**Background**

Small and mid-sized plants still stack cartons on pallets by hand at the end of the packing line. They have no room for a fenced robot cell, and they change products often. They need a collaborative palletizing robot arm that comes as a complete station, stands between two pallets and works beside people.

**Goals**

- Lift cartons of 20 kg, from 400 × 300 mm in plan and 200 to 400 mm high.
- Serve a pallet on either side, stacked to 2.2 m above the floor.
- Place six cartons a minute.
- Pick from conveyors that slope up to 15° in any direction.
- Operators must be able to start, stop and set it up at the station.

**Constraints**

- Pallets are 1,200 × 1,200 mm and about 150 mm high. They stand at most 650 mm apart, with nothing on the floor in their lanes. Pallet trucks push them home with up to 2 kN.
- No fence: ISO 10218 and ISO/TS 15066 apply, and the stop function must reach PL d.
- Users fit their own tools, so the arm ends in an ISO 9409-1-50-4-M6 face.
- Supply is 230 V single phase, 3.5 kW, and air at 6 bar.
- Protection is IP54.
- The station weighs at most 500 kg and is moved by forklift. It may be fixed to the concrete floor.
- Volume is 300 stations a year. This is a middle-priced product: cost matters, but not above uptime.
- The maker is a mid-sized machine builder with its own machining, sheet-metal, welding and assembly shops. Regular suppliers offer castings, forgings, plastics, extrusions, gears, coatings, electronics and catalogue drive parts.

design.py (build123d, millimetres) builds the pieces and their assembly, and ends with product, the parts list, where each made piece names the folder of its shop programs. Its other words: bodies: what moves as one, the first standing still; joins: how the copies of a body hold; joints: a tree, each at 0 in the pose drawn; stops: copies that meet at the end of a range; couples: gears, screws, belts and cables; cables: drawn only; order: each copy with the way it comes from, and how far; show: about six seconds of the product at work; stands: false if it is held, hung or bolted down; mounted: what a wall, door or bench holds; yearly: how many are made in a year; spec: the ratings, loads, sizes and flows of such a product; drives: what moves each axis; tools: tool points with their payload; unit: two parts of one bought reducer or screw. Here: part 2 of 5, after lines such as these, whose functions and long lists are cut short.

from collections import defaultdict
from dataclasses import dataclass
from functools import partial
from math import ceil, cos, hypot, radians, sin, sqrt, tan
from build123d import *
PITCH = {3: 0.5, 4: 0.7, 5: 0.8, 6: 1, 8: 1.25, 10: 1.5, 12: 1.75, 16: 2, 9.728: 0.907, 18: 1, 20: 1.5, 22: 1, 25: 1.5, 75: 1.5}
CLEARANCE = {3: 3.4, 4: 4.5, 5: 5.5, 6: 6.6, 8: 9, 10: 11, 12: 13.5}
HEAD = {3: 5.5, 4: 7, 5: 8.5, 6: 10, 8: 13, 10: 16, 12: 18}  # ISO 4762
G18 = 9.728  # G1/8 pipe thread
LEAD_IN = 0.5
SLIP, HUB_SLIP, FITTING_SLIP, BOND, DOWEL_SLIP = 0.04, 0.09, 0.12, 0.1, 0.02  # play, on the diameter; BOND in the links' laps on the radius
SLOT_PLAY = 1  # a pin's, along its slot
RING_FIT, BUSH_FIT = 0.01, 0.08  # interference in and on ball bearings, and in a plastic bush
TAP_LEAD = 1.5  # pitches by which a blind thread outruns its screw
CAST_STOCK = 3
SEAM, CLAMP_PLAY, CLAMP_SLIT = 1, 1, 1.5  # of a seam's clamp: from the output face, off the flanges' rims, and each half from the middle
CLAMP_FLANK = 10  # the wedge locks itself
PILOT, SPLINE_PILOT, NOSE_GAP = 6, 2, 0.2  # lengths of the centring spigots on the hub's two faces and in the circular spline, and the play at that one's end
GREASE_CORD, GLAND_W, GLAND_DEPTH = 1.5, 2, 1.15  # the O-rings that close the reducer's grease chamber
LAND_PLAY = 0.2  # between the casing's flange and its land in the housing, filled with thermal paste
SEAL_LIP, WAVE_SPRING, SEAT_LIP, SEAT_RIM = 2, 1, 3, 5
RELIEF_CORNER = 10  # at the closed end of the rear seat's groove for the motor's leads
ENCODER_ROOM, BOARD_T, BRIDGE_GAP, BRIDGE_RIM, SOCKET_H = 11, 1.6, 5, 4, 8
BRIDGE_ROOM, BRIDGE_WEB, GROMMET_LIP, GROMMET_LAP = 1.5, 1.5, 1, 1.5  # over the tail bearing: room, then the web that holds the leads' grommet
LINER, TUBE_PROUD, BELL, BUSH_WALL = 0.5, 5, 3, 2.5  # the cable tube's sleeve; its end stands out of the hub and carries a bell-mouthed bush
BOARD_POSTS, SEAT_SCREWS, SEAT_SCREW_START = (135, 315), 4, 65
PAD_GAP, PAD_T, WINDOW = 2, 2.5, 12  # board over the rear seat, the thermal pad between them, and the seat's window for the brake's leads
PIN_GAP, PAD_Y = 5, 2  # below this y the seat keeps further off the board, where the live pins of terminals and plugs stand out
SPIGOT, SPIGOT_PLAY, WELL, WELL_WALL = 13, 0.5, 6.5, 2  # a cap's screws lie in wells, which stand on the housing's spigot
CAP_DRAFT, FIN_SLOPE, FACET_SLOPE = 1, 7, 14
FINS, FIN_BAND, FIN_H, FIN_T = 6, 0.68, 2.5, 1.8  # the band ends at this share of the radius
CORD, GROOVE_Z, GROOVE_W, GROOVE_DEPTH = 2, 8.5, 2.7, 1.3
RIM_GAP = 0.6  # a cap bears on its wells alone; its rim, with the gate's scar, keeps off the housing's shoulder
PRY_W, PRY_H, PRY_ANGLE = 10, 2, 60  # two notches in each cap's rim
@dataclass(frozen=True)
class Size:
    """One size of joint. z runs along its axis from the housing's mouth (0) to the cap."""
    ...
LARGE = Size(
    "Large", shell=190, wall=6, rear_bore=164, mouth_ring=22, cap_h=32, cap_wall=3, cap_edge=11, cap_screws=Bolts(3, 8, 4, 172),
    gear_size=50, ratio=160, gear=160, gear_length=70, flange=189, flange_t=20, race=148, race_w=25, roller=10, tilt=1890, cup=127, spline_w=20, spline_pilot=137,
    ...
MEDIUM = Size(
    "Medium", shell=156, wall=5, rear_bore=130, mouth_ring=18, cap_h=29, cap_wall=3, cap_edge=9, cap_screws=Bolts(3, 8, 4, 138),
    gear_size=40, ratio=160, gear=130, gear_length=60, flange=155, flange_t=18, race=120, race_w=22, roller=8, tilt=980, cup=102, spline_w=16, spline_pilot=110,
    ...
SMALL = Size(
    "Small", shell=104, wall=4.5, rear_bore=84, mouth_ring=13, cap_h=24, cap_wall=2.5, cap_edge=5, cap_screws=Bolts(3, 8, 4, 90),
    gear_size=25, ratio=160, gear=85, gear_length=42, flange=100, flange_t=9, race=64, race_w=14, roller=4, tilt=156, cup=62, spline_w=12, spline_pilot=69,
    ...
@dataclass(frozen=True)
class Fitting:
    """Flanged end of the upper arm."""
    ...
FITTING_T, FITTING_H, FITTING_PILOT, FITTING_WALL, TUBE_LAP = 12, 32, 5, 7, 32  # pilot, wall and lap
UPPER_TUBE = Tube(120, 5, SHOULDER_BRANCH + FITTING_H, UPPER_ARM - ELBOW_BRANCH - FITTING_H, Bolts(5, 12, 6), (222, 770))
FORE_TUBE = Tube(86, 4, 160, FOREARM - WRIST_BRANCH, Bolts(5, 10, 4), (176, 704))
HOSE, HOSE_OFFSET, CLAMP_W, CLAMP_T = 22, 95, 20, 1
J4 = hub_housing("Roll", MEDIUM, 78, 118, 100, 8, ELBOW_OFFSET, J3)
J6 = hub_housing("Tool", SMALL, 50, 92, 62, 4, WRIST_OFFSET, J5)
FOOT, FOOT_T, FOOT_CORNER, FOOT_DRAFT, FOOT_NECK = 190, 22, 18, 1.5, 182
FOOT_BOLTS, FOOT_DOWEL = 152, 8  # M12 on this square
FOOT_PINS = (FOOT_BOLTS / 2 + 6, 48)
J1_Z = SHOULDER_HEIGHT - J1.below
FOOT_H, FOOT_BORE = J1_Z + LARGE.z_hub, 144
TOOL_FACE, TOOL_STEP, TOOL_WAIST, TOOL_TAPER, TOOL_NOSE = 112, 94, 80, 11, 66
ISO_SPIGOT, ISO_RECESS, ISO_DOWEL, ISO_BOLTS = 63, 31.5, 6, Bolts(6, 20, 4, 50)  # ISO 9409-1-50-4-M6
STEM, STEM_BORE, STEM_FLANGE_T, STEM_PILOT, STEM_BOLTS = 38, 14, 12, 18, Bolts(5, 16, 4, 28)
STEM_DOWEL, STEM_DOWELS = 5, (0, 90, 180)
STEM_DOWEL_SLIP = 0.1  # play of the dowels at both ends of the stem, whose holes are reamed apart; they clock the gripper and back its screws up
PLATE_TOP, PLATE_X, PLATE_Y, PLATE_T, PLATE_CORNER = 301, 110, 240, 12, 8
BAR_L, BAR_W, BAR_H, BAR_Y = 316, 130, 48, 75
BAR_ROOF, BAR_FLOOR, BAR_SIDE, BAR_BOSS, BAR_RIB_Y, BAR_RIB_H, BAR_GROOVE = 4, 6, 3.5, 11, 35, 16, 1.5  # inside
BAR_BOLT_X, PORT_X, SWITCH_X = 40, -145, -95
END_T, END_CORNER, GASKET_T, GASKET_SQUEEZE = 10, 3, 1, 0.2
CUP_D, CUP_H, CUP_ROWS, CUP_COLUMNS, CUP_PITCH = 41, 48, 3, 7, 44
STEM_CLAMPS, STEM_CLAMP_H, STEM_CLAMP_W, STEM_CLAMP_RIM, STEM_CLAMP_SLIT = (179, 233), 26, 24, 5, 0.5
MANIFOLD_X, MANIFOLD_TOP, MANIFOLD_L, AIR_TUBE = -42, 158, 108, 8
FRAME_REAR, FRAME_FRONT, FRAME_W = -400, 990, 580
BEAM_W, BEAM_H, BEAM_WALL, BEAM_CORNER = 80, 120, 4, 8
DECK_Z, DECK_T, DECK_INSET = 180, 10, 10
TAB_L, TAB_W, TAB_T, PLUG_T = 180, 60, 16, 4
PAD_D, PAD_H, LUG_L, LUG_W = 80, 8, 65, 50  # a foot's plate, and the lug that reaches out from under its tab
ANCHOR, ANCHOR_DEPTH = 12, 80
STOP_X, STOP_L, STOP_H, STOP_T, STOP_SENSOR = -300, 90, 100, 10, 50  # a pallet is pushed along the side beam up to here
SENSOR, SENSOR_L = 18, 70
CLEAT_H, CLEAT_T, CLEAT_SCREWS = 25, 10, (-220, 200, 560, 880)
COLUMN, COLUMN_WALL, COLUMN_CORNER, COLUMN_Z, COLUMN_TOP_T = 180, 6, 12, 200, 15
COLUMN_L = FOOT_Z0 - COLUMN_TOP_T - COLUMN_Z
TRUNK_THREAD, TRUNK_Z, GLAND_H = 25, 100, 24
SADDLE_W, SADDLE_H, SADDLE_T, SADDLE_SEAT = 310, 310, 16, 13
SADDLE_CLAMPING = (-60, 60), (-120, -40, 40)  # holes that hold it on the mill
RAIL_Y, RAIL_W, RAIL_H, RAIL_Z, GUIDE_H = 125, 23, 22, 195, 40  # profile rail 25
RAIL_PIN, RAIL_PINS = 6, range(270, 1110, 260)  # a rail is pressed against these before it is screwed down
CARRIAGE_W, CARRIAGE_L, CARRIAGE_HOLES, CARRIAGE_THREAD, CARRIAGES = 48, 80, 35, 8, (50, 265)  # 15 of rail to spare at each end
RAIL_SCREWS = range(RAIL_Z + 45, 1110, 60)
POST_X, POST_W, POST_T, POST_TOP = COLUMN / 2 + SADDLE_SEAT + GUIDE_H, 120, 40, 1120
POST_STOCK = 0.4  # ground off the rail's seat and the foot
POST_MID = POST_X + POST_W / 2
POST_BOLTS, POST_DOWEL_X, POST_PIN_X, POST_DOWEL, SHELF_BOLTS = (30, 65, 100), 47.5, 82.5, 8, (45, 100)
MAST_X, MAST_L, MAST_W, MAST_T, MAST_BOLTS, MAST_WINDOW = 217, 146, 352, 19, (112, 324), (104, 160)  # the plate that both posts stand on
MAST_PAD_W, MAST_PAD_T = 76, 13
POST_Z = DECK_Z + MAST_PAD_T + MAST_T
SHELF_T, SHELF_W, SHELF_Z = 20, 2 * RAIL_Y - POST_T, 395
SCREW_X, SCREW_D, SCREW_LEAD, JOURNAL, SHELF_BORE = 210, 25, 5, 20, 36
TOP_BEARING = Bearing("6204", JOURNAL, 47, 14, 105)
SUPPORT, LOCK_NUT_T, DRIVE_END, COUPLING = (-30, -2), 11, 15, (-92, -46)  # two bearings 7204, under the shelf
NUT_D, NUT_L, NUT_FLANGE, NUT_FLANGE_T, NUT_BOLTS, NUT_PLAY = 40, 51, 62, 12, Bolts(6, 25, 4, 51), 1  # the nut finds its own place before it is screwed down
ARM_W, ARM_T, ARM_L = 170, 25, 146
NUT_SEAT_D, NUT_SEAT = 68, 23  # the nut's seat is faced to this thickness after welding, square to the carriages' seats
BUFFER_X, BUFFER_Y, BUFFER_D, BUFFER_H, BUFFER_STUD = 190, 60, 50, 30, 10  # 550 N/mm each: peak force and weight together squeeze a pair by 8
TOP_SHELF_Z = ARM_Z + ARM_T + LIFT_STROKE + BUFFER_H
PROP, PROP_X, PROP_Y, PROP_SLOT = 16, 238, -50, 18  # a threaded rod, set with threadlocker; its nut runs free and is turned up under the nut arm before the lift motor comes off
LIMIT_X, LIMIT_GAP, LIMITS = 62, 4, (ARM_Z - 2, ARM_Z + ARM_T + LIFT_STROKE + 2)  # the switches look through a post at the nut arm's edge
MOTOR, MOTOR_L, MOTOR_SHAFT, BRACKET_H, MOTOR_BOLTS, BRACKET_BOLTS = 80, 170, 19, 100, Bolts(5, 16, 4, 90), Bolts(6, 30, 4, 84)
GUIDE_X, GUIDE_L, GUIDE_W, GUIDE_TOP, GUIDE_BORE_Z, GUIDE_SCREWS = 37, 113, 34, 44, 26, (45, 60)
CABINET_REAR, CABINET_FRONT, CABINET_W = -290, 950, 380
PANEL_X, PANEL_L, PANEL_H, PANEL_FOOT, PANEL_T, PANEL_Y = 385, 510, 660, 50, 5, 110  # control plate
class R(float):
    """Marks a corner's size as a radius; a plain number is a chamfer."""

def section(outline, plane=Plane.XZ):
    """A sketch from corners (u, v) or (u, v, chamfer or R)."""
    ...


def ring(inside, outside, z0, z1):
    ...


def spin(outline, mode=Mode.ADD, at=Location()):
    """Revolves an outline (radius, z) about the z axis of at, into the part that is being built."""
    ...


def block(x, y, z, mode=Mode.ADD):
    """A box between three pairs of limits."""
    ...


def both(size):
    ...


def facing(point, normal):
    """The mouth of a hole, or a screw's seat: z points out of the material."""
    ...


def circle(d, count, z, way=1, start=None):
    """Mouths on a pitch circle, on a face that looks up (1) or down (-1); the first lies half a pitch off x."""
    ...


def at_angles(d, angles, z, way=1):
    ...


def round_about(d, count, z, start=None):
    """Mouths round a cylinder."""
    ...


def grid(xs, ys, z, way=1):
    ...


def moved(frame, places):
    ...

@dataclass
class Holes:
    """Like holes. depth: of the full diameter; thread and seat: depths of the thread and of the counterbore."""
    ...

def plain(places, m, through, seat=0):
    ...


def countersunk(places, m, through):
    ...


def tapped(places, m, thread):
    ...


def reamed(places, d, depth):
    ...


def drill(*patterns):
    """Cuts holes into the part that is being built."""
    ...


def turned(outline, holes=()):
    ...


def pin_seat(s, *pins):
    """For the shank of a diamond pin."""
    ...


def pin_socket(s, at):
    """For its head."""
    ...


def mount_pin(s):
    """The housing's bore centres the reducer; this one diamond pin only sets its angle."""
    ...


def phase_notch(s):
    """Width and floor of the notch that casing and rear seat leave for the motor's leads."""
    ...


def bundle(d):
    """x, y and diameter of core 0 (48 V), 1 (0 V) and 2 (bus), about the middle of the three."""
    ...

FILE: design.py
def rear_seat_outline(s):
    """Its spigot reaches down to the stator's rim and holds it in; its wall rises round the brake and takes the board's heat."""
    z, rim, spigot, inner, c = s.z_rear, s.z_stack + s.stack, (s.stator - HUB_SLIP) / 2, s.winding / 2 + 0.5, LEAD_IN
    seat, lip, wall = s.bearing.outside / 2, s.bearing.outside / 2 - 3, s.brake / 2 + 1
    return [(inner, rim), (spigot, rim, c), (spigot, z), (s.casing / 2, z, c), (s.casing / 2, z + SEAT_RIM), (s.rear_seat / 2, z + SEAT_RIM, c), (s.rear_seat / 2, s.z_rim, c),
            (wall, s.z_rim, 2), (wall, s.z_brake), (lip, s.z_brake, c), (lip, s.z_brake - SEAT_LIP), (seat, s.z_brake - SEAT_LIP), (seat, z, c), (inner, z)]


def posts(s, z, way=1):
    """Where the board is screwed down: twice with the bridge, and twice alone."""
    return at_angles(s.post_circle, (*s.bridge_posts, *BOARD_POSTS), z, way)


def rear_seat_holes(s):
    b, height = s.brake_bolts, s.z_rim - s.z_rear
    return [plain(circle(s.post_circle, SEAT_SCREWS, s.z_rim, 1, SEAT_SCREW_START), s.post, height, height + 2.5 * s.post - 0.5 - s.seat_screw),
            tapped(posts(s, s.z_rim), s.post, 3 * s.post + 1), tapped(circle(b.circle, b.count, s.z_brake), b.m, s.z_brake - s.z_rear)]


def make_rear_seat(s):
    width, floor = phase_notch(s)
    with BuildPart() as piece:
        spin(rear_seat_outline(s))
        block(both(width), (0, s.casing), (floor, s.z_rear), Mode.SUBTRACT)
        if s.phase_relief:
            with BuildSketch(Plane.XY.offset(s.z_rear)), Locations((0, s.winding / 2)):
                RectangleRounded(width, s.casing, RELIEF_CORNER, align=(Align.CENTER, Align.MIN))
            extrude(amount=s.phase_relief, mode=Mode.SUBTRACT)
        block(both(WINDOW), (-s.board, 0), (s.z_brake + 4, s.z_rim), Mode.SUBTRACT)
        block(both(s.board), (-s.board, PAD_Y), (s.z_board - PIN_GAP, s.z_rim), Mode.SUBTRACT)
        drill(*rear_seat_holes(s))
    return piece.part


def pad_sketch(s):
    """Half a ring, on the side of the three half bridges."""
    with BuildSketch() as sketch:
        Circle(s.rear_seat / 2)
        Circle(s.brake / 2 + 1.5, mode=Mode.SUBTRACT)
        with Locations((0, PAD_Y)):
            Rectangle(s.board, s.board, align=(Align.CENTER, Align.MIN), mode=Mode.INTERSECT)
        with Locations(*posts(s, 0)):
            Circle(s.post / 2 + 1.2, mode=Mode.SUBTRACT)
    return sketch.sketch


def make_thermal_pad(s):
    return plate(pad_sketch(s), PAD_T)


def make_spacer(m, height):
    return turned(ring(m + 0.3, m + 2.2, 0, height))


def flank(s, r):
    """A point of the cone by which the clamp draws the hub onto the link."""
    return r, s.z_hub + s.hub_rim + (s.hub / 2 - r) * tan(radians(CLAMP_FLANK))


def hub_outline(s):
    bore, pilot, spigot, floor, c = s.tail.bore / 2, (s.hub_pilot - SLIP) / 2, (s.hub_spigot - HUB_SLIP) / 2, s.z_out - s.hub_web, LEAD_IN
    return [(bore, floor, c), (s.hub_recess / 2, floor), (s.hub_recess / 2, s.z_hub - PILOT, c), (spigot, s.z_hub - PILOT, c), (spigot, s.z_hub), (s.hub / 2, s.z_hub, c),
            (*flank(s, s.hub / 2), 0.3), flank(s, s.neck / 2), (s.neck / 2, s.z_out, c), (pilot, s.z_out), (pilot, s.z_out + PILOT, c), (bore, s.z_out + PILOT, 0.3)]


def pilot_groove(s):
    """For the O-ring in the bore of the bearing's inner ring."""
    return ring(s.hub_pilot - 2 * GLAND_DEPTH, s.hub_pilot, *[s.z_out + PILOT / 2 + z for z in both(GLAND_W)])


def seam_pin(s):
    """The spigot centres a link; this one pin only sets its angle."""
    return Pos(-(s.hub_spigot + s.neck) / 4, 0, s.z_hub)


def hub_slots(s):
    """The pilot centres the hub; the output's two pins bear only on the flanks of these radial slots."""
    with BuildSketch(Plane.XY.offset(s.z_out)) as slots:
        with PolarLocations(s.output.circle / 2, 2):
            SlotCenterToCenter(SLOT_PLAY, s.output_dowel + DOWEL_SLIP)
    return slots.sketch


def hub_holes(s):
    b = s.output
    return [plain(circle(b.circle, b.count, s.z_out - s.hub_web, -1), b.m, s.hub_web), pin_seat(s, seam_pin(s))]


def link_pin_hole(s):
    """In whatever is clamped to this joint's hub."""
    return pin_socket(s, seam_pin(s))


def seam_groove(s):
    """What is cut away behind a link's flange for the clamp's lip."""
    return ring(s.neck, s.hub + 2, s.z_hub - s.seam_depth, s.z_hub - s.link_flange_t)


def cut_seam(s, at):
    """Socket, flange and groove of a cast link, in the part that is being built; at: the joint's coordinates."""
    spin(counterbore(s.hub_spigot, s.z_hub, -PILOT - 1), Mode.SUBTRACT, at)
    spin(spigot_waste(s.hub, s.clamp + 10, s.z_hub - s.seam_depth, s.z_hub), Mode.SUBTRACT, at)
    spin(seam_groove(s), Mode.SUBTRACT, at)


def clamp_span(s):
    return s.z_hub - s.link_flange_t - s.clamp_lip, s.z_out - SEAM


def seam_clamp_holes(s):
    """At each end of a half, one screw goes out into the other half and one comes in from it."""
    b, x, z = s.clamp_screws, (s.hub + s.clamp + 2 * CLAMP_PLAY) / 4, sum(clamp_span(s)) / 2
    grip, low, high = b.length / 2, z - b.m, z + b.m
    return [plain([facing(at, (0, 1, 0)) for at in ((x, grip, high), (-x, grip, low))], b.m, grip),
            tapped([facing(at, (0, -1, 0)) for at in ((-x, CLAMP_SLIT, high), (x, CLAMP_SLIT, low))], b.m, grip)]


def clamp_blank(s):
    return [(*corner, LEAD_IN) for corner in ring(s.neck + 2 * CLAMP_PLAY, s.clamp, *clamp_span(s))]


def clamp_groove(s):
    """Flat behind the link's flange, and a cone behind the hub's."""
    bore, root, flat = s.neck / 2, s.hub / 2 + CLAMP_PLAY, s.z_hub - s.link_flange_t
    return [(bore, flat), (root, flat), flank(s, root), flank(s, bore)]


def make_seam_clamp(s):
    """One half of the ring that closes a seam."""
    with BuildPart() as piece:
        spin(clamp_blank(s), at=Rot(0, 0, -90))
        spin(clamp_groove(s), Mode.SUBTRACT, Rot(0, 0, -90))
        block(both(2 * s.clamp), (-s.clamp, CLAMP_SLIT), clamp_span(s), Mode.SUBTRACT)
        screws, taps = seam_clamp_holes(s)
        for at in screws.places:
            with BuildSketch(Plane(at.position, x_dir=(at.position.X, 0, 0), z_dir=(0, 1, 0))):
                SlotCenterPoint((10, 0), (0, 0), 2 * screws.m)
            extrude(amount=s.clamp, mode=Mode.SUBTRACT)
        drill(screws, taps)
    return piece.part


def make_output_hub(s):
    with BuildPart() as piece:
        spin(hub_outline(s))
        spin(pilot_groove(s), Mode.SUBTRACT)
        extrude(hub_slots(s), -s.hub_web, mode=Mode.SUBTRACT)
        drill(*hub_holes(s))
    return piece.part


def cable_tube_outline(s, stock=0, raw=0):
    """stock and raw: left for grinding on its two seats, and on its outside."""
    bore, r, shoulder = s.tube_bore / 2, s.track / 2 + raw, s.z_encoder + 4
    hub, tail = (s.tail.bore - SLIP) / 2 + stock, (s.tail.bore + RING_FIT) / 2 + stock
    return [(bore, s.z_mouth, 0.3), (hub, s.z_mouth, 0.3 + stock), (hub, s.z_out + PILOT), (r, s.z_out + PILOT), (r, shoulder - 3 * (raw + 0.5)), (tail, shoulder - 3 * stock),
            (tail, s.z_tail, 0.3 + stock), (bore, s.z_tail, 0.3)]


def make_cable_tube(s):
    return turned(cable_tube_outline(s))


def make_liner(s):
    return turned(ring(s.tube_bore - 2 * LINER, s.tube_bore, s.z_mouth, s.z_tail + BRIDGE_ROOM - GROMMET_LIP - 0.3))


def mouth_bush_outline(s):
    bore, seat, r, z = s.tube_bore / 2 - LINER, (s.tail.bore - SLIP - BUSH_FIT) / 2, s.tail.bore / 2 + BUSH_WALL, s.z_mouth
    return [(bore, z - BELL, R(BELL - 0.5)), (r, z - BELL, LEAD_IN), (r, z + TUBE_PROUD, 0.3), (seat, z + TUBE_PROUD, 0.3), (seat, z), (bore, z)]


def make_mouth_bush(s):
    return turned(mouth_bush_outline(s))


def make_grommet(s, d):
    """z = 0 on the bridge. It holds the leads on the axis, so that they twist along the tube and not at their terminals."""
    waist, r = s.tube_bore / 2, s.tube_bore / 2 + GROMMET_LAP
    with BuildPart() as piece:
        spin([(0, GROMMET_LIP), (r, GROMMET_LIP, 0.5), (r, 0), (waist, 0), (waist, -BRIDGE_WEB), (r, -BRIDGE_WEB), (r, -BRIDGE_WEB - GROMMET_LIP, 0.5), (0, -BRIDGE_WEB - GROMMET_LIP)])
        for x, y, size in bundle(d):
            with Locations((x, y, GROMMET_LIP)):
                Hole(size / 2)
    return piece.part


def board_bore(s):
    return s.tail.bore + 7


def make_drive_board(s):
    with BuildPart() as piece:
        with BuildSketch():
            Circle(s.board / 2)
            Circle(board_bore(s) / 2, mode=Mode.SUBTRACT)
            with Locations(*posts(s, 0)):
                Circle(s.post / 2 + 0.15, mode=Mode.SUBTRACT)
        extrude(amount=BOARD_T)
    return piece.part


def bridge_sketch(s):
    with BuildSketch() as sketch:
        Circle(s.tail.outside / 2 + BRIDGE_RIM)
        SlotCenterToCenter(s.post_circle, 2 * s.post + 3)
        fillet(sketch.vertices().filter_by(lambda v: 1 < abs(v.Y) and abs(v.X) < s.tail.outside / 2 + BRIDGE_RIM), 6)
    return sketch.sketch


def bridge_holes(s):
    """For its screws, and for the grommet."""
    return [plain(circle(s.post_circle, 2, s.bridge_t, 1, 0), s.post, s.bridge_t), Holes(grid([0], [0], 0, -1), s.tube_bore, s.bridge_t + 0.5)]


def make_bridge(s):
    """Holds the cable tube's tail bearing, which floats in it, and the leads' grommet over the board."""
    with BuildPart() as piece:
        extrude(bridge_sketch(s), s.bridge_t)
        spin(counterbore(s.tail.outside, 0, s.bridge_t - BRIDGE_WEB), Mode.SUBTRACT)
        drill(*bridge_holes(s))
    return piece.part


# ================================================================ caps and housings
def crown(s, x):
    """Height of the cap: flat behind the axis, then the fins' slope, then a steeper facet toward the branch."""
    band = FIN_BAND * s.radius
    return s.cap_h - min(max(x, 0), band) * tan(radians(FIN_SLOPE)) - max(x - band, 0) * tan(radians(FACET_SLOPE))


def cap_skin(s):
    band, far, hole = FIN_BAND * s.radius, s.radius + 1, CLEARANCE[s.cap_screws.m] / 2
    pitch, lean, fins = band / FINS, 0.2, []
    for k in range(FINS):
        a, b = k * pitch, (k + 1) * pitch - FIN_T + 2 * lean
        fins += [(a, crown(s, a)), (a + lean, crown(s, a) - FIN_H), (b - lean, crown(s, b) - FIN_H), (b, crown(s, b))]
    with BuildPart() as skin:
        spin([(0, RIM_GAP), (s.radius, RIM_GAP), (s.radius - s.cap_h * tan(radians(CAP_DRAFT)), s.cap_h, R(s.cap_edge)), (0, s.cap_h)], at=Rot(0, 0, 180))
        extrude(section([(0, s.cap_h + 1), *fins, (band, crown(s, band)), (far, crown(s, far)), (far, s.cap_h + 1)]), far, both=True, mode=Mode.SUBTRACT)
        for at in circle(s.cap_screws.circle, s.cap_screws.count, SPIGOT):
            spin([(0, 0), (hole, 0), (hole, WELL_WALL), (WELL / 2, WELL_WALL), (WELL / 2 + s.cap_h * tan(radians(CAP_DRAFT)), s.cap_h), (0, s.cap_h)], Mode.SUBTRACT, at)
    return skin.part


def cap_room(s):
    w, band = s.cap_wall, FIN_BAND * s.radius
    r, h = s.radius - w, s.cap_h - w
    under = [(-4 * w, s.cap_h), (-4 * w, h), (-2 * w, h, R(w)), (-w, h - FIN_H), (band, crown(s, band) - w - FIN_H), (s.radius, crown(s, s.radius) - w), (s.radius, s.cap_h)]
    with BuildPart() as room:
        spin([(0, RIM_GAP), (r, RIM_GAP), (r - h * tan(radians(CAP_DRAFT)), h, R(s.cap_edge - w)), (0, h)], at=Rot(0, 0, 180))
        extrude(section(under), s.radius, both=True, mode=Mode.SUBTRACT)
        eaves = room.edges().filter_by(lambda e: e.center().X > -w and e.geom_type not in (GeomType.LINE, GeomType.CIRCLE))
        fillet(eaves, w / 2)
        with BuildSketch(Plane.XY.offset(SPIGOT)) as between_wells:
            Circle(r)
            with PolarLocations(s.cap_screws.circle / 2, s.cap_screws.count, 180 / s.cap_screws.count):
                SlotCenterPoint((WELL, 0), (0, 0), WELL + 2 * WELL_WALL, mode=Mode.SUBTRACT)
            fillet(between_wells.vertices().filter_by(lambda v: hypot(v.X, v.Y) > r - 0.01 and abs(v.Y) > 1), w)
        with BuildPart(mode=Mode.INTERSECT):
            extrude(between_wells.sketch, s.cap_h, taper=CAP_DRAFT)
            spin(ring(0, s.shell, 0, SPIGOT))
    return room.part


def cap_threads(h):
    b = h.size.cap_screws
    return tapped(circle(b.circle, b.count, h.top), b.m, b.length - WELL_WALL + TAP_LEAD * PITCH[b.m])


def pry_notches(s):
    with BuildPart() as notches:
        with Locations(Rot(0, 0, PRY_ANGLE)):
            Box(s.shell + 2, PRY_W, PRY_H, align=(Align.CENTER, Align.CENTER, Align.MIN))
    return notches.part


def make_cap(s):
    with BuildPart() as piece:
        add(cap_skin(s))
        add([cap_room(s), pry_notches(s)], mode=Mode.SUBTRACT)
    return piece.part


def housing_skin(h):
    with BuildPart() as skin:
        spin(ring(0, h.size.shell, 0, h.top), at=Rot(0, 0, 180))
        spin([(0, 0), (h.root / 2, 0), (h.collar / 2, h.length - h.collar_w), (h.collar / 2, h.length), (0, h.length)], at=h.branch)
        fillet(skin.edges().filter_by(GeomType.BSPLINE), h.blend)
        if isinstance(h.takes, Size):
            r, z = h.takes.hub / 2 + CAST_STOCK, h.length - h.takes.seam_depth
            spin([(r, h.length), (r, z + 3), (h.collar / 2 + 1, z + 1.5), (h.collar / 2 + 1, h.length)], Mode.SUBTRACT, h.branch)
    return skin.part


def mouth_depth(s):
    return s.mouth_ring + CAST_STOCK


def housing_room(h, past=0):
    """The cored hollow; past carries its three ends on, for the core's prints"""
    s = h.size
    mouth, land, inner, rear = s.gear / 2 - CAST_STOCK, s.casing_flange / 2 - 2, s.radius - s.wall, s.rear_bore / 2
    neck, start = h.bore / 2 - CAST_STOCK, h.length - h.ring
    cone = lambda x: h.root / 2 + (h.collar - h.root) / 2 * x / (h.length - h.collar_w) - s.wall * 1.05
    taper = start - max(cone(start) - neck, 1) * 0.7
    tip = past / 10  # draft on the prints' ends
    with BuildPart() as room:
        spin([(0, -past - tip), (mouth, -past), (mouth, s.mouth_ring), (inner, s.mouth_ring + inner - mouth), (inner, s.z_gear - 2), (land, s.z_gear + 2), (land, s.z_land - 2),
              (inner, s.z_land + 2), (inner, h.shoulder - 8), (rear, h.shoulder - 2),
              (rear, h.top + past), (0, h.top + past + tip)], at=Rot(0, 0, 180))
        spin([(0, 0), (cone(0), 0), (cone(taper), taper), (neck, start), (neck, h.length + past), (0, h.length + past + tip)], at=h.branch)
    return room.part


def hub_frame(h):
    """Coordinates of the joint whose hub sits in this housing's branch."""
    return h.branch * Pos(0, 0, h.length - h.takes.z_hub)


def tube_threads(t, z):
    return tapped(round_about(t.seat, t.screws.count, z), t.screws.m, FITTING_WALL + 1.5)


def housing_holes(h):
    s, other = h.size, h.takes
    holes = [tapped(circle(s.mount.circle, s.mount.count, 0, -1), s.mount.m, s.mount.length - s.flange_t + s.mount.m + 2),
             pin_seat(s, mount_pin(s)), cap_threads(h)]
    if isinstance(other, Size):
        branch, frame = [link_pin_hole(other)], hub_frame(h)
    elif isinstance(other, Fitting):
        b, frame = other.bolts, h.branch
        branch = [tapped(circle(b.circle, b.count, h.length), b.m, b.length - FITTING_T + b.m - 0.5), reamed(circle(b.circle, 1, h.length, 1, 90), 6, 10)]
    else:
        branch, frame = [tube_threads(other, h.length - TUBE_LAP / 2)], h.branch
    for pattern in branch:
        pattern.places = moved(frame, pattern.places)
    return holes + branch


def counterbore(d, z, depth):
    """Outline of a bore with its lead-in, from a face at z; depth runs along +z."""
    lead = LEAD_IN if depth > 0 else -LEAD_IN
    return [(0, z), (d / 2 + LEAD_IN, z), (d / 2, z + lead), (d / 2, z + depth), (0, z + depth)]


def spigot_waste(d, outside, z0, z1):
    """What is cut away round a spigot that ends at z1."""
    return [(d / 2, z0), (outside / 2 + 1, z0), (outside / 2 + 1, z1), (d / 2 - LEAD_IN, z1), (d / 2, z1 - LEAD_IN)]


def make_housing(h):
    s = h.size
    with BuildPart() as piece:
        add(housing_skin(h))
        add(housing_room(h, 1), mode=Mode.SUBTRACT)
        spin(counterbore(s.gear, 0, mouth_depth(s) + 0.5), Mode.SUBTRACT)
        spin(ring(0, s.casing_flange + LAND_PLAY, 0, s.z_land), Mode.SUBTRACT)
        spin(spigot_waste(s.spigot, s.shell, h.shoulder, h.top), Mode.SUBTRACT)
        spin(ring(s.groove, s.shell, h.shoulder + GROOVE_Z, h.shoulder + GROOVE_Z + GROOVE_W), Mode.SUBTRACT)
        if isinstance(h.takes, Size):
            cut_seam(h.takes, hub_frame(h))
        elif h.bore_depth:
            spin(counterbore(h.bore, h.length, -h.bore_depth), Mode.SUBTRACT, h.branch)
        else:
            spin(spigot_waste(h.takes.seat - 2 * BOND, h.collar, h.length - TUBE_LAP, h.length), Mode.SUBTRACT, h.branch)
        drill(*housing_holes(h))
    return piece.part


def foot_skin():
    s, neck, shoulder = LARGE, FOOT_NECK / 2, FOOT_H - LARGE.seam_depth
    with BuildPart() as skin:
        with BuildSketch():
            RectangleRounded(FOOT, FOOT, FOOT_CORNER)
        extrude(amount=FOOT_T, taper=FOOT_DRAFT)
        spin([(0, FOOT_T), (neck + 3, FOOT_T), (neck, FOOT_T + 3, R(4)), (neck - 1, shoulder + 2), (s.hub / 2 + CAST_STOCK, shoulder + 3), (s.hub / 2 + CAST_STOCK - 0.5, FOOT_H), (0, FOOT_H)])
    return skin.part


def foot_room():
    """The cored hollow's side, from the sole up"""
    neck = LARGE.hub_spigot / 2 - CAST_STOCK
    return [(FOOT_BORE / 2, 0), (FOOT_BORE / 2, FOOT_T), (neck, FOOT_T + FOOT_BORE / 2 - neck), (neck, FOOT_H)]


FOOT_SEAM = Pos(0, 0, J1_Z) * Rot(0, 0, -90)  # the base joint's coordinates in the foot's


def foot_dowel(z, way):
    return [facing((*FOOT_PINS, z), (0, 0, way))]


def foot_pin(z):
    """The dowel places the foot on the column; this diamond pin, opposite it, only sets its angle."""
    x, y = FOOT_PINS
    return Plane((-x, -y, z), (x, y, 0), (0, 0, -1)).location


def foot_holes():
    pin = link_pin_hole(LARGE)
    pin.places = moved(FOOT_SEAM, pin.places)
    return [plain(grid(both(FOOT_BOLTS), both(FOOT_BOLTS), FOOT_T), 12, FOOT_T, 2), reamed(foot_dowel(0, -1), FOOT_DOWEL + DOWEL_SLIP, 12), pin_socket(LARGE, foot_pin(0)), pin]


def make_foot():
    with BuildPart() as piece:
        add(foot_skin())
        spin([(0, 0), *foot_room(), (0, FOOT_H)], Mode.SUBTRACT)
        cut_seam(LARGE, FOOT_SEAM)
        drill(*foot_holes())
    return piece.part


# ================================================================ links
def link_tube_holes(t):
    return [countersunk(round_about(t.d, t.screws.count, z), t.screws.m, t.wall) for z in (TUBE_LAP / 2, t.end - t.start - TUBE_LAP / 2)]


def make_link_tube(t):
    length, lap = t.end - t.start, TUBE_LAP + 1
    with BuildPart() as piece:
        spin(ring(t.bore, t.d, 0, length))
        spin(counterbore(t.seat, 0, lap), Mode.SUBTRACT)
        spin(counterbore(t.seat, length, -lap), Mode.SUBTRACT)
        drill(*link_tube_holes(t))
    return piece.part


def fitting_outline(f):
    t, c, end = UPPER_TUBE, LEAD_IN, FITTING_H + TUBE_LAP
    spigot, pilot = t.seat / 2 - BOND, (f.pilot - FITTING_SLIP) / 2
    bore = t.bore / 2 - FITTING_WALL
    return [(pilot - 5, -FITTING_PILOT), (pilot, -FITTING_PILOT, c), (pilot, 0), (f.flange / 2, 0, c), (f.flange / 2, FITTING_T, R(2)), (t.d / 2 + 4, FITTING_T, R(5)),
            (t.d / 2, FITTING_H), (spigot, FITTING_H), (spigot, end, 1), (bore, end, c), (bore, FITTING_H - 8)]


def fitting_holes(f):
    b = f.bolts
    return [plain(circle(b.circle, b.count, FITTING_H), b.m, FITTING_H, FITTING_H - FITTING_T + 4), reamed(circle(b.circle, 1, 0, -1, 90), 6.02, 9),
            tube_threads(UPPER_TUBE, FITTING_H + TUBE_LAP / 2)]


def make_fitting(f):
    return turned(fitting_outline(f), fitting_holes(f))


def link_end(s):
    """Socket and flange of a turned link, before its groove is cut."""
    return [(s.hub_spigot / 2, s.z_hub, LEAD_IN), (s.hub / 2, s.z_hub, LEAD_IN), (s.hub / 2, s.z_hub - s.seam_depth)]


def turned_link(s, outline, holes):
    with BuildPart() as piece:
        spin(outline)
        spin(seam_groove(s), Mode.SUBTRACT)
        drill(*holes)
    return piece.part


def root_outline():
    """The forearm's flared root, in the roll joint's coordinates."""
    s, t, c = MEDIUM, FORE_TUBE, LEAD_IN
    z, bore, back = J4.below - t.start, t.bore / 2 - FITTING_WALL, s.z_hub - s.seam_depth
    return [*link_end(s), (s.collar / 2 - 3, back, c), (s.collar / 2 - 3, back - 2), (t.d / 2 + 6, back - 11, R(25)), (t.d / 2, z),
            (t.seat / 2 - BOND, z), (t.seat / 2 - BOND, z - TUBE_LAP, 1), (bore, z - TUBE_LAP, c), (bore, z + 2), (t.d / 2 - 3.5, back - 10), (s.hub_spigot / 2, back)]


def root_holes():
    return [link_pin_hole(MEDIUM), tube_threads(FORE_TUBE, J4.below - FORE_TUBE.start - TUBE_LAP / 2)]


def make_forearm_root():
    return turned_link(MEDIUM, root_outline(), root_holes())


def make_band_clamp(t):
    with BuildPart() as piece:
        spin(ring(t.d, t.d + 2 * CLAMP_T, *both(CLAMP_W)))
        block((t.d / 2 + 0.2, t.d / 2 + 11), both(24), both(CLAMP_W))
    return piece.part


def make_hose_holder(t):
    with BuildPart() as piece:
        block((t.d / 2 + 11, HOSE_OFFSET - HOSE / 2 - 1), both(12), both(12))
        spin(ring(HOSE + 1, HOSE + 11, *both(CLAMP_W - 2)), at=Pos(HOSE_OFFSET, 0, 0))
        block((HOSE_OFFSET + HOSE / 2 + 3, HOSE_OFFSET + HOSE / 2 + 12), both(8), both(10))
    return piece.part


# ================================================================ tool flange and gripper
def tool_flange_outline():
    """In the tool joint's coordinates."""
    s, c, face, step = SMALL, LEAD_IN, J6.below - TOOL_FACE, J6.below - TOOL_STEP
    return [*link_end(s), (TOOL_WAIST / 2, s.z_hub - s.seam_depth, c), (TOOL_WAIST / 2, step), (TOOL_NOSE / 2, step - TOOL_TAPER), (ISO_SPIGOT / 2, step - TOOL_TAPER), (ISO_SPIGOT / 2, face, c),
            (ISO_RECESS / 2, face, c), (ISO_RECESS / 2, face + 6), (12, face + 6), (12, step), (s.hub_spigot / 2, step)]


def tool_socket_place():
    return round_about(TOOL_WAIST - 1, 1, J6.below - TOOL_STEP + 6, 0)


def tool_flange_holes():
    b, face = ISO_BOLTS, J6.below - TOOL_FACE
    return [tapped(circle(b.circle, b.count, face, -1), b.m, 11), reamed(circle(b.circle, 1, face, -1, 0), ISO_DOWEL, 8), link_pin_hole(SMALL),
            tapped(moved(Pos(0.5, 0, 0), tool_socket_place()), 8, 10.5)]


def make_tool_flange():
    return turned_link(SMALL, tool_flange_outline(), tool_flange_holes())


def make_tool_socket():
    return turned([(2, -7), (4, -7), (4, 0.5), (5.5, 0.5), (5.5, 3), (4, 3), (4, 8), (2, 8)])


def stem_outline():
    """z = 0 at the tool flange's face."""
    c, end, pilot = LEAD_IN, TOOL_FACE - PLATE_TOP, (STEM_PILOT - FITTING_SLIP) / 2
    return [(STEM_BORE / 2, 4), ((ISO_RECESS - SLIP) / 2, 4, c), ((ISO_RECESS - SLIP) / 2, 0), (ISO_SPIGOT / 2, 0, c), (ISO_SPIGOT / 2, -STEM_FLANGE_T, c),
            (STEM / 2, -STEM_FLANGE_T), (STEM / 2, end, c), (pilot, end), (pilot, end - 4, c), (STEM_BORE / 2, end - 4)]


def stem_holes():
    b, low = ISO_BOLTS, STEM_BOLTS
    return [plain(circle(b.circle, b.count, -STEM_FLANGE_T, -1), b.m, STEM_FLANGE_T), reamed(circle(b.circle, 1, 0, 1, 0), ISO_DOWEL + STEM_DOWEL_SLIP, 8),
            tapped(circle(low.circle, low.count, TOOL_FACE - PLATE_TOP, -1), low.m, 12), reamed(at_angles(low.circle, STEM_DOWELS, TOOL_FACE - PLATE_TOP, -1), STEM_DOWEL, 10)]


def make_stem():
    return turned(stem_outline(), stem_holes())


def gripper_plate_sketch():
    with BuildSketch() as sketch:
        RectangleRounded(PLATE_X, PLATE_Y, PLATE_CORNER)
    return sketch.sketch


def gripper_plate_holes():
    ribs = [bar + rib for bar in both(2 * BAR_Y) for rib in both(2 * BAR_RIB_Y)]
    return [plain(grid(both(2 * BAR_BOLT_X), ribs, PLATE_T), 6, PLATE_T), plain(circle(STEM_BOLTS.circle, STEM_BOLTS.count, 0, -1), STEM_BOLTS.m, PLATE_T, 5.5),
            reamed(at_angles(STEM_BOLTS.circle, [angle + 90 for angle in STEM_DOWELS], PLATE_T), STEM_DOWEL + STEM_DOWEL_SLIP, PLATE_T + 1)]


def make_gripper_plate():
    with BuildPart() as piece:
        extrude(gripper_plate_sketch(), PLATE_T)
        spin(counterbore(STEM_PILOT, PLATE_T, -5), Mode.SUBTRACT)
        drill(*gripper_plate_holes())
    return piece.part


def bar_section():
    """Outline and chamber of the extrusion, as (y, z) about its middle."""
    y, z, g, b = BAR_W / 2, BAR_H / 2, BAR_GROOVE, BAR_BOSS
    outer = [(y - 2, -z), (y, 2 - z), (y, -2 * g), (y - g, -g), (y - g, g), (y, 2 * g), (y, z - 2), (y - 2, z)]
    inner = [(y - b, BAR_FLOOR - z), (y - b, b - z), (y - BAR_SIDE, b - z), (y - BAR_SIDE, z - b), (y - b, z - b), (y - b, z - BAR_ROOF),
             (BAR_RIB_Y + 8, z - BAR_ROOF), (BAR_RIB_Y + 7, z - BAR_RIB_H), (BAR_RIB_Y - 7, z - BAR_RIB_H), (BAR_RIB_Y - 8, z - BAR_ROOF)]
    return [half + [(-u, v) for u, v in half[::-1]] for half in (outer, inner)]


def bar_corners():
    return [(y, z) for y in both(BAR_W - BAR_BOSS - 1) for z in both(BAR_H - BAR_BOSS - 1)]


def bar_holes():
    """Cups, ports, the plate's screws and the end plates' screws."""
    xs = [(k - (CUP_COLUMNS - 1) / 2) * CUP_PITCH for k in range(CUP_COLUMNS)]
    ys = [(k - (CUP_ROWS - 1) / 2) * (CUP_PITCH - 1) for k in range(CUP_ROWS)]
    ribs, top = both(2 * BAR_RIB_Y), BAR_H / 2
    ends = [facing((way * BAR_L / 2, y, z), (way, 0, 0)) for way in (-1, 1) for y, z in bar_corners()]
    return [tapped(grid(xs, ys, -top, -1), G18, BAR_FLOOR + 0.5), tapped(grid([PORT_X], ribs, top) + grid([SWITCH_X], ribs[1:], top), G18, BAR_RIB_H + 0.5),
            tapped(grid(both(2 * BAR_BOLT_X), ribs, top), 6, 9.5), tapped(ends, 4, 11)]


def make_vacuum_bar():
    outer, inner = bar_section()
    with BuildPart() as piece:
        extrude(section(outer, Plane.YZ), BAR_L / 2, both=True)
        extrude(section(inner, Plane.YZ), BAR_L / 2, both=True, mode=Mode.SUBTRACT)
        drill(*bar_holes())
    return piece.part


def end_plate_sketch():
    with BuildSketch() as sketch:
        RectangleRounded(BAR_W, BAR_H, END_CORNER)
    return sketch.sketch


def end_plate_holes():
    return [plain([facing((y, z, END_T), (0, 0, 1)) for y, z in bar_corners()], 4, END_T, 4.5)]


def make_end_plate():
    with BuildPart() as piece:
        extrude(end_plate_sketch(), END_T)
        drill(*end_plate_holes())
    return piece.part


def gasket_sketch():
    with BuildSketch() as sketch:
        RectangleRounded(BAR_W, BAR_H, END_CORNER)
        with Locations(*bar_corners()):
            Circle(CLEARANCE[4] / 2, mode=Mode.SUBTRACT)
    return sketch.sketch


def make_end_gasket():
    with BuildPart() as piece:
        extrude(gasket_sketch(), GASKET_T)
    return piece.part


def make_suction_cup():
    """Two and a half bellows on a G1/8 nipple; z = 0 where it bears, the lip at +z."""
    r, waist, h = CUP_D / 2, CUP_D / 2 - 7, CUP_H
    outer = [(G18 / 2, -BAR_FLOOR), (G18 / 2, 0), (8, 0), (8, 6), (12, 7), (r, 16), (waist, 23), (r, 31), (waist, 38), (r, h)]
    inner = [(r - 1.5, h), (waist - 2, 38), (r - 2.5, 31), (waist - 2, 23), (r - 2.5, 16), (10, 9), (2.5, 9), (2.5, -BAR_FLOOR)]
    return turned(outer + inner)


def make_air_fitting():
    return turned([(2.5, -7), (G18 / 2, -7), (G18 / 2, 0), (7.5, 0), (7.5, 14), (6, 14), (6, 18), (AIR_TUBE / 2, 18), (AIR_TUBE / 2, 4), (2.5, 4)])


def make_vacuum_switch():
    return turned([(0, -7), (G18 / 2, -7), (G18 / 2, 0), (8, 0), (8, 16, 1), (0, 16)])


def stem_clamp_sketch():
    """Half a clamp round stem and air manifold, as it lies on the slit."""
    x0, x1, y0 = MANIFOLD_X - HOSE / 2 - STEM_CLAMP_RIM, STEM / 2 + STEM_CLAMP_RIM, STEM_CLAMP_SLIT
    with BuildSketch() as sketch:
        add(section([(x0, y0), (x1, y0), (x1, STEM_CLAMP_W, R(16)), (x0, STEM_CLAMP_W, R(12))], Plane.XY))
        Circle(STEM / 2, mode=Mode.SUBTRACT)
        with Locations((MANIFOLD_X, 0)):
            Circle(HOSE / 2, mode=Mode.SUBTRACT)
    return sketch.sketch

def stem_clamp_holes():
    x = (MANIFOLD_X + HOSE / 2 - STEM / 2) / 2
    return [plain([facing((x, STEM_CLAMP_W, STEM_CLAMP_H / 4), (0, 1, 0))], 4, STEM_CLAMP_W, 12),
            tapped([facing((x, STEM_CLAMP_SLIT, -STEM_CLAMP_H / 4), (0, -1, 0))], 4, 11)]


def make_stem_clamp():
    with BuildPart() as piece:
        extrude(stem_clamp_sketch(), STEM_CLAMP_H / 2, both=True)
        drill(*stem_clamp_holes())
    return piece.part


def make_manifold():
    return turned([(0, 0), (HOSE / 2, 0), (HOSE / 2, -MANIFOLD_L, 1), (0, -MANIFOLD_L)])


# ================================================================ base frame
SIDE_BEAM_L, END_BEAM_L, JOIST_L = FRAME_FRONT - FRAME_REAR - 2 * BEAM_W, FRAME_W - 2 * PLUG_T, FRAME_W - 2 * BEAM_W
CLEAT_L = CABINET_FRONT - CABINET_REAR - 80
FRAME_X, CABINET_X = (FRAME_FRONT + FRAME_REAR) / 2, (CABINET_FRONT + CABINET_REAR) / 2


def make_box_tube(width, height, wall, corner, length, holes=()):
    with BuildPart() as piece:
        with BuildSketch():
            RectangleRounded(width, height, corner)
            RectangleRounded(width - 2 * wall, height - 2 * wall, corner - wall, mode=Mode.SUBTRACT)
        extrude(amount=length)
        drill(*holes)
    return piece.part


def make_beam(length):
    return make_box_tube(BEAM_W, BEAM_H, BEAM_WALL, BEAM_CORNER, length)


def make_beam_plug():
    """Its face lies flush with the side beam, and its bevel leads a pallet in."""
    with BuildPart() as piece:
        with BuildSketch():
            RectangleRounded(BEAM_W, BEAM_H, BEAM_CORNER)
        extrude(amount=PLUG_T)
        chamfer(piece.edges().group_by(Axis.Z)[-1], PLUG_T / 2)
        with BuildSketch():
            RectangleRounded(BEAM_W - 2 * BEAM_WALL, BEAM_H - 2 * BEAM_WALL, BEAM_CORNER - BEAM_WALL)
            RectangleRounded(BEAM_W - 2 * BEAM_WALL - 4, BEAM_H - 2 * BEAM_WALL - 4, 2, mode=Mode.SUBTRACT)
        extrude(amount=-15)
    return piece.part


def plate(sketch, thickness, holes=()):
    with BuildPart() as piece:
        extrude(sketch, thickness, dir=(0, 0, 1))
        drill(*holes)
    return piece.part


def tab_sketch():
    r = TAB_W / 2
    return section([(r - TAB_L, -r), (r, -r, R(r - 5)), (r, r, R(r - 5)), (r - TAB_L, r)], Plane.XY)


def tab_holes():
    return [tapped(grid([0], [0], TAB_T), 16, TAB_T + 0.5)]


def make_foot_tab():
    return plate(tab_sketch(), TAB_T, tab_holes())


def make_levelling_foot():
    """Its spindle turns in the plate and is captive there; the lug lies along x."""
    with BuildPart() as piece:
        spin([(0, 0), (PAD_D / 2, 0), (PAD_D / 2, PAD_H), (20, PAD_H), (14, 16), (14, 22), (8, 22), (8, 85, 1), (0, 85)])
        with BuildSketch():
            SlotCenterPoint((LUG_L / 2, 0), (LUG_L, 0), LUG_W)
        extrude(amount=PAD_H)
        drill(plain(grid([LUG_L], [0], PAD_H), ANCHOR, PAD_H))
    return piece.part


def make_anchor():
    """With its washer and nut; z = 0 on the lug."""
    r, end = ANCHOR / 2, -PAD_H
    with BuildPart() as piece:
        spin([(0, end), (r, end), (r, 0), (2 * r, 0), (2 * r, 2.5), (r, 2.5), (r, 20, 1), (0, 20)])
        with BuildSketch(Plane.XY.offset(2.5)):
            RegularPolygon(9.5, 6, major_radius=False)
        extrude(amount=11)
    return piece.part


def stop_sketch():
    return section([(0, -STOP_H / 2), (STOP_L, -STOP_H / 2, R(15)), (STOP_L, STOP_H / 2, R(15)), (0, STOP_H / 2)], Plane.XY)


def stop_holes():
    return [tapped(grid([STOP_SENSOR], [0], STOP_T), SENSOR, STOP_T + 0.5)]


def make_pallet_stop():
    return plate(stop_sketch(), STOP_T, stop_holes())


def make_sensor():
    """It looks along -z from z = 0."""
    return turned([(0, 0), (SENSOR / 2, 0, 0.5), (SENSOR / 2, SENSOR_L, 0.5), (0, SENSOR_L)])


def mast_bolt_places(z):
    return grid([MAST_X + x for x in both(MAST_BOLTS[0])], both(MAST_BOLTS[1]), z)


def mast_pad_sketch():
    """About a post's line; the slot takes the heads of the post's screws."""
    with BuildSketch() as sketch:
        with Locations((0, (MAST_W - MAST_PAD_W) / 2 - RAIL_Y)):
            RectangleRounded(MAST_L, MAST_PAD_W, 6)
        SlotCenterToCenter(2 * (MAST_X - POST_X - POST_BOLTS[0]), HEAD[12] + 4, mode=Mode.SUBTRACT)
    return sketch.sketch


def mast_pad_holes():
    return [tapped(grid(both(MAST_BOLTS[0]), [MAST_BOLTS[1] / 2 - RAIL_Y], MAST_PAD_T), 12, MAST_PAD_T + 0.5)]


def make_mast_pad():
    return plate(mast_pad_sketch(), MAST_PAD_T, mast_pad_holes())


def deck_sketch():
    with BuildSketch() as sketch:
        with Locations((FRAME_X, 0)):
            RectangleRounded(FRAME_FRONT - FRAME_REAR - 2 * DECK_INSET, FRAME_W - 2 * DECK_INSET, 6)
        with Locations(*[(at.position.X, at.position.Y) for at in mast_bolt_places(0)]):
            Circle(CLEARANCE[12] / 2, mode=Mode.SUBTRACT)
    return sketch.sketch


PANEL_BOLTS = (40, PANEL_L / 2, PANEL_L - 40)


def deck_holes():
    return [tapped(grid([PANEL_X + x for x in PANEL_BOLTS], [PANEL_Y + PANEL_FOOT - 15], DECK_T), 6, DECK_T + 0.5)]


def make_deck():
    return plate(deck_sketch(), DECK_T, deck_holes())


def cleat_holes():
    return [tapped([facing((x - CABINET_X, CLEAT_T / 2, 16), (0, 1, 0)) for x in CLEAT_SCREWS], 5, CLEAT_T + 0.5)]


def make_cleat():
    with BuildPart() as piece:
        block(both(CLEAT_L), both(CLEAT_T), (0, CLEAT_H))
        drill(*cleat_holes())
    return piece.part


# ================================================================ lift
def shelf_bolt_places(y, way, levels):
    return [facing((x, y, z + SHELF_T / 2), (0, way, 0)) for x in SHELF_BOLTS for z in levels]


def mast_plate_sketch():
    """The gearhead ends just above its window."""
    with BuildSketch() as sketch:
        with Locations((MAST_X, 0)):
            RectangleRounded(MAST_L, MAST_W, 6)
            RectangleRounded(*MAST_WINDOW, 10, mode=Mode.SUBTRACT)
    return sketch.sketch


def post_pins(x, ys, z):
    """A dowel places each post on the mast plate; a diamond pin behind it only sets its angle."""
    return [Pos(x + POST_PIN_X, y, z) * Rot(180, 0, 0) for y in ys]


def mast_plate_holes():
    under_posts = lambda xs, z, way: grid([POST_X + x for x in xs], both(2 * RAIL_Y), z, way)
    return [plain(mast_bolt_places(MAST_T), 12, MAST_T), plain(under_posts(POST_BOLTS, 0, -1), 12, MAST_T), reamed(under_posts([POST_DOWEL_X], MAST_T, 1), POST_DOWEL, 13),
            pin_seat(LARGE, *post_pins(POST_X, both(2 * RAIL_Y), MAST_T))]


def make_mast_plate():
    return plate(mast_plate_sketch(), MAST_T, mast_plate_holes())


def limit_places(y):
    return [facing((LIMIT_X, y, z - POST_Z), (0, 1, 0)) for z in LIMITS]


def post_holes():
    """The post stands on z = 0; x = 0 is the rail's seat."""
    return [tapped([facing((0, 0, z - POST_Z), (-1, 0, 0)) for z in RAIL_SCREWS], 6, 14), tapped(grid(POST_BOLTS, [0], 0, -1), 12, 25),
            reamed(grid([POST_DOWEL_X], [0], 0, -1), POST_DOWEL + DOWEL_SLIP, 11), pin_socket(LARGE, *post_pins(0, [0], 0)),
            tapped(limit_places(POST_T / 2), SENSOR, POST_T + 0.5),
            plain(shelf_bolt_places(POST_T / 2, 1, (SHELF_Z - POST_Z, TOP_SHELF_Z - POST_Z)), 8, POST_T),
            reamed([facing((0, (RAIL_W + RAIL_PIN) / 2, z - POST_Z), (-1, 0, 0)) for z in RAIL_PINS], RAIL_PIN, 11)]


def make_post():
    with BuildPart() as piece:
        block((0, POST_W - POST_STOCK), both(POST_T), (0, POST_TOP - POST_Z))
        drill(*post_holes())
    return piece.part


def shelf_sketch():
    """About the ball screw."""
    with BuildSketch() as sketch:
        with Locations((POST_MID - SCREW_X, 0)):
            Rectangle(POST_W, SHELF_W)
    return sketch.sketch


def shelf_holes(top):
    edges = [at for way in (-1, 1) for at in moved(Pos(POST_X - SCREW_X, 0, 0), shelf_bolt_places(way * SHELF_W / 2, way, [0]))]
    holes = [tapped(edges, 8, 18), tapped(grid([BUFFER_X - SCREW_X], both(2 * BUFFER_Y), SHELF_T), BUFFER_STUD, SHELF_T + 0.5)]
    prop = grid([PROP_X - SCREW_X], [PROP_Y], SHELF_T)
    if top:
        return holes + [Holes(prop, PROP + 1, SHELF_T + 0.5)]
    return holes + [plain(circle(BRACKET_BOLTS.circle, BRACKET_BOLTS.count, SHELF_T), BRACKET_BOLTS.m, SHELF_T), tapped(prop, PROP, SHELF_T + 0.5)]


def make_shelf(top):
    with BuildPart() as piece:
        extrude(shelf_sketch(), SHELF_T)
        spin(ring(0, SHELF_BORE, 0, SHELF_T), Mode.SUBTRACT)
        if top:
            spin(counterbore(TOP_BEARING.outside - RING_FIT, SHELF_T, -TOP_BEARING.width), Mode.SUBTRACT)
        drill(*shelf_holes(top))
    return piece.part


def rail_section(play):
    """As (x, y); x = 0 on the post, the rail stands toward -x."""
    y, x = RAIL_W / 2 + play, -RAIL_H - play
    half = [(0, y), (-11, y), (-13, y - 2), (-15, y - 2), (-17, y), (x, y)]
    return half + [(u, -v) for u, v in half[::-1]]


def rail_holes():
    return plain([facing((-RAIL_H, 0, z - RAIL_Z), (-1, 0, 0)) for z in RAIL_SCREWS], 6, RAIL_H, 9)


def make_rail():
    return plate(section(rail_section(0), Plane.XY), POST_TOP - RAIL_Z, [rail_holes()])


def carriage_threads():
    return tapped([facing((-GUIDE_H, y, z), (-1, 0, 0)) for y in both(CARRIAGE_HOLES) for z in both(CARRIAGE_HOLES)], 6, CARRIAGE_THREAD)


def make_carriage():
    with BuildPart() as piece:
        block((-GUIDE_H, -5.5), both(CARRIAGE_W), both(CARRIAGE_L))
        extrude(section(rail_section(0.03), Plane.XY), CARRIAGE_L, both=True, mode=Mode.SUBTRACT)
        drill(carriage_threads())
    return piece.part


def column_holes():
    return [tapped([facing((-COLUMN / 2, 0, TRUNK_Z), (-1, 0, 0))], TRUNK_THREAD, COLUMN_WALL + 0.5)]


def make_column():
    return make_box_tube(COLUMN, COLUMN, COLUMN_WALL, COLUMN_CORNER, COLUMN_L, column_holes())


def rounded_sketch(width, height, corner):
    with BuildSketch() as sketch:
        RectangleRounded(width, height, corner)
    return sketch.sketch


def column_top_sketch():
    return rounded_sketch(FOOT, FOOT, FOOT_CORNER)


def column_top_holes():
    t = COLUMN_TOP_T
    return [tapped(grid(both(FOOT_BOLTS), both(FOOT_BOLTS), t), 12, t + 0.5), reamed(foot_dowel(t, 1), FOOT_DOWEL, 10), pin_seat(LARGE, foot_pin(t)),
            tapped([facing((x, -FOOT / 2, t / 2), (0, -1, 0)) for x in GUIDE_SCREWS], 6, 12), tapped(grid([0], [0], t), TRUNK_THREAD, t + 0.5)]


def make_column_top():
    return plate(column_top_sketch(), COLUMN_TOP_T, column_top_holes())


def saddle_sketch():
    return rounded_sketch(SADDLE_W, SADDLE_H, 6)


def saddle_holes():
    ys = [rail + y for rail in both(2 * RAIL_Y) for y in both(CARRIAGE_HOLES)]
    zs = [carriage - SADDLE_H / 2 + z for carriage in CARRIAGES for z in both(CARRIAGE_HOLES)]
    return [plain(grid(ys, zs, 0, -1), 6, SADDLE_SEAT), plain(grid(*SADDLE_CLAMPING, SADDLE_T), 6, SADDLE_T)]


def saddle_seats():
    """The carriages' two seats, across; the second one's shoulder is their reference."""
    edge = RAIL_Y - CARRIAGE_W / 2
    return (-SADDLE_W / 2, 1 - edge), (edge, SADDLE_W / 2)


def make_saddle():
    with BuildPart() as piece:
        extrude(saddle_sketch(), SADDLE_T)
        for span in saddle_seats():
            block(span, both(SADDLE_H), (SADDLE_SEAT, SADDLE_T), Mode.SUBTRACT)
        drill(*saddle_holes())
    return piece.part


def nut_arm_sketch():
    """About the ball screw; the notch passes the prop."""
    x, y = COLUMN / 2 + SADDLE_T - SCREW_X, ARM_W / 2
    end, root, low, high = x + ARM_L, PROP_X - SCREW_X - PROP_SLOT / 2, PROP_Y - PROP_SLOT / 2, PROP_Y + PROP_SLOT / 2
    return section([(x, -y), (end, -y, R(25)), (end, low), (root, low, R(8)), (root, high, R(8)), (end, high), (end, y, R(25)), (x, y)], Plane.XY)


def nut_arm_holes():
    return [tapped(circle(NUT_BOLTS.circle, NUT_BOLTS.count, NUT_SEAT), NUT_BOLTS.m, 15)]


def make_nut_arm():
    with BuildPart() as piece:
        extrude(nut_arm_sketch(), ARM_T, dir=(0, 0, 1))
        spin(ring(0, NUT_SEAT_D, NUT_SEAT, ARM_T), Mode.SUBTRACT)
        spin(counterbore(NUT_D + NUT_PLAY, NUT_SEAT, -NUT_SEAT), Mode.SUBTRACT)
        drill(*nut_arm_holes())
    return piece.part


def nut_holes():
    return plain(circle(NUT_BOLTS.circle, NUT_BOLTS.count, NUT_FLANGE_T), NUT_BOLTS.m, NUT_FLANGE_T)


def make_ball_nut():
    bore, r, end = SCREW_D / 2 + 0.03, (NUT_D - SLIP) / 2, NUT_FLANGE_T - NUT_L
    return turned([(bore, end), (r, end, 1), (r, 0), (NUT_FLANGE / 2, 0), (NUT_FLANGE / 2, NUT_FLANGE_T), (bore, NUT_FLANGE_T)], [nut_holes()])


def screw_thread():
    """For the lock nut, under the support's bearings."""
    return SUPPORT[0] - LOCK_NUT_T - 3, SUPPORT[0] + 2


def make_ball_screw():
    """z = 0 under the lower shelf."""
    top, r, j, end, (step, _) = TOP_SHELF_Z + SHELF_T - SHELF_Z, SCREW_D / 2, JOURNAL / 2, sum(COUPLING) / 2 + 1, screw_thread()
    return turned([(0, end), (DRIVE_END / 2, end, 0.5), (DRIVE_END / 2, step), (j, step, 0.5), (j, SUPPORT[1]), (r, SUPPORT[1]), (r, top - TOP_BEARING.width),
                   (j, top - TOP_BEARING.width), (j, top, 0.5), (0, top)])


def bracket_threads():
    return [tapped(circle(BRACKET_BOLTS.circle, BRACKET_BOLTS.count, 0), BRACKET_BOLTS.m, 12), tapped(circle(MOTOR_BOLTS.circle, MOTOR_BOLTS.count, -BRACKET_H, -1), MOTOR_BOLTS.m, 10)]
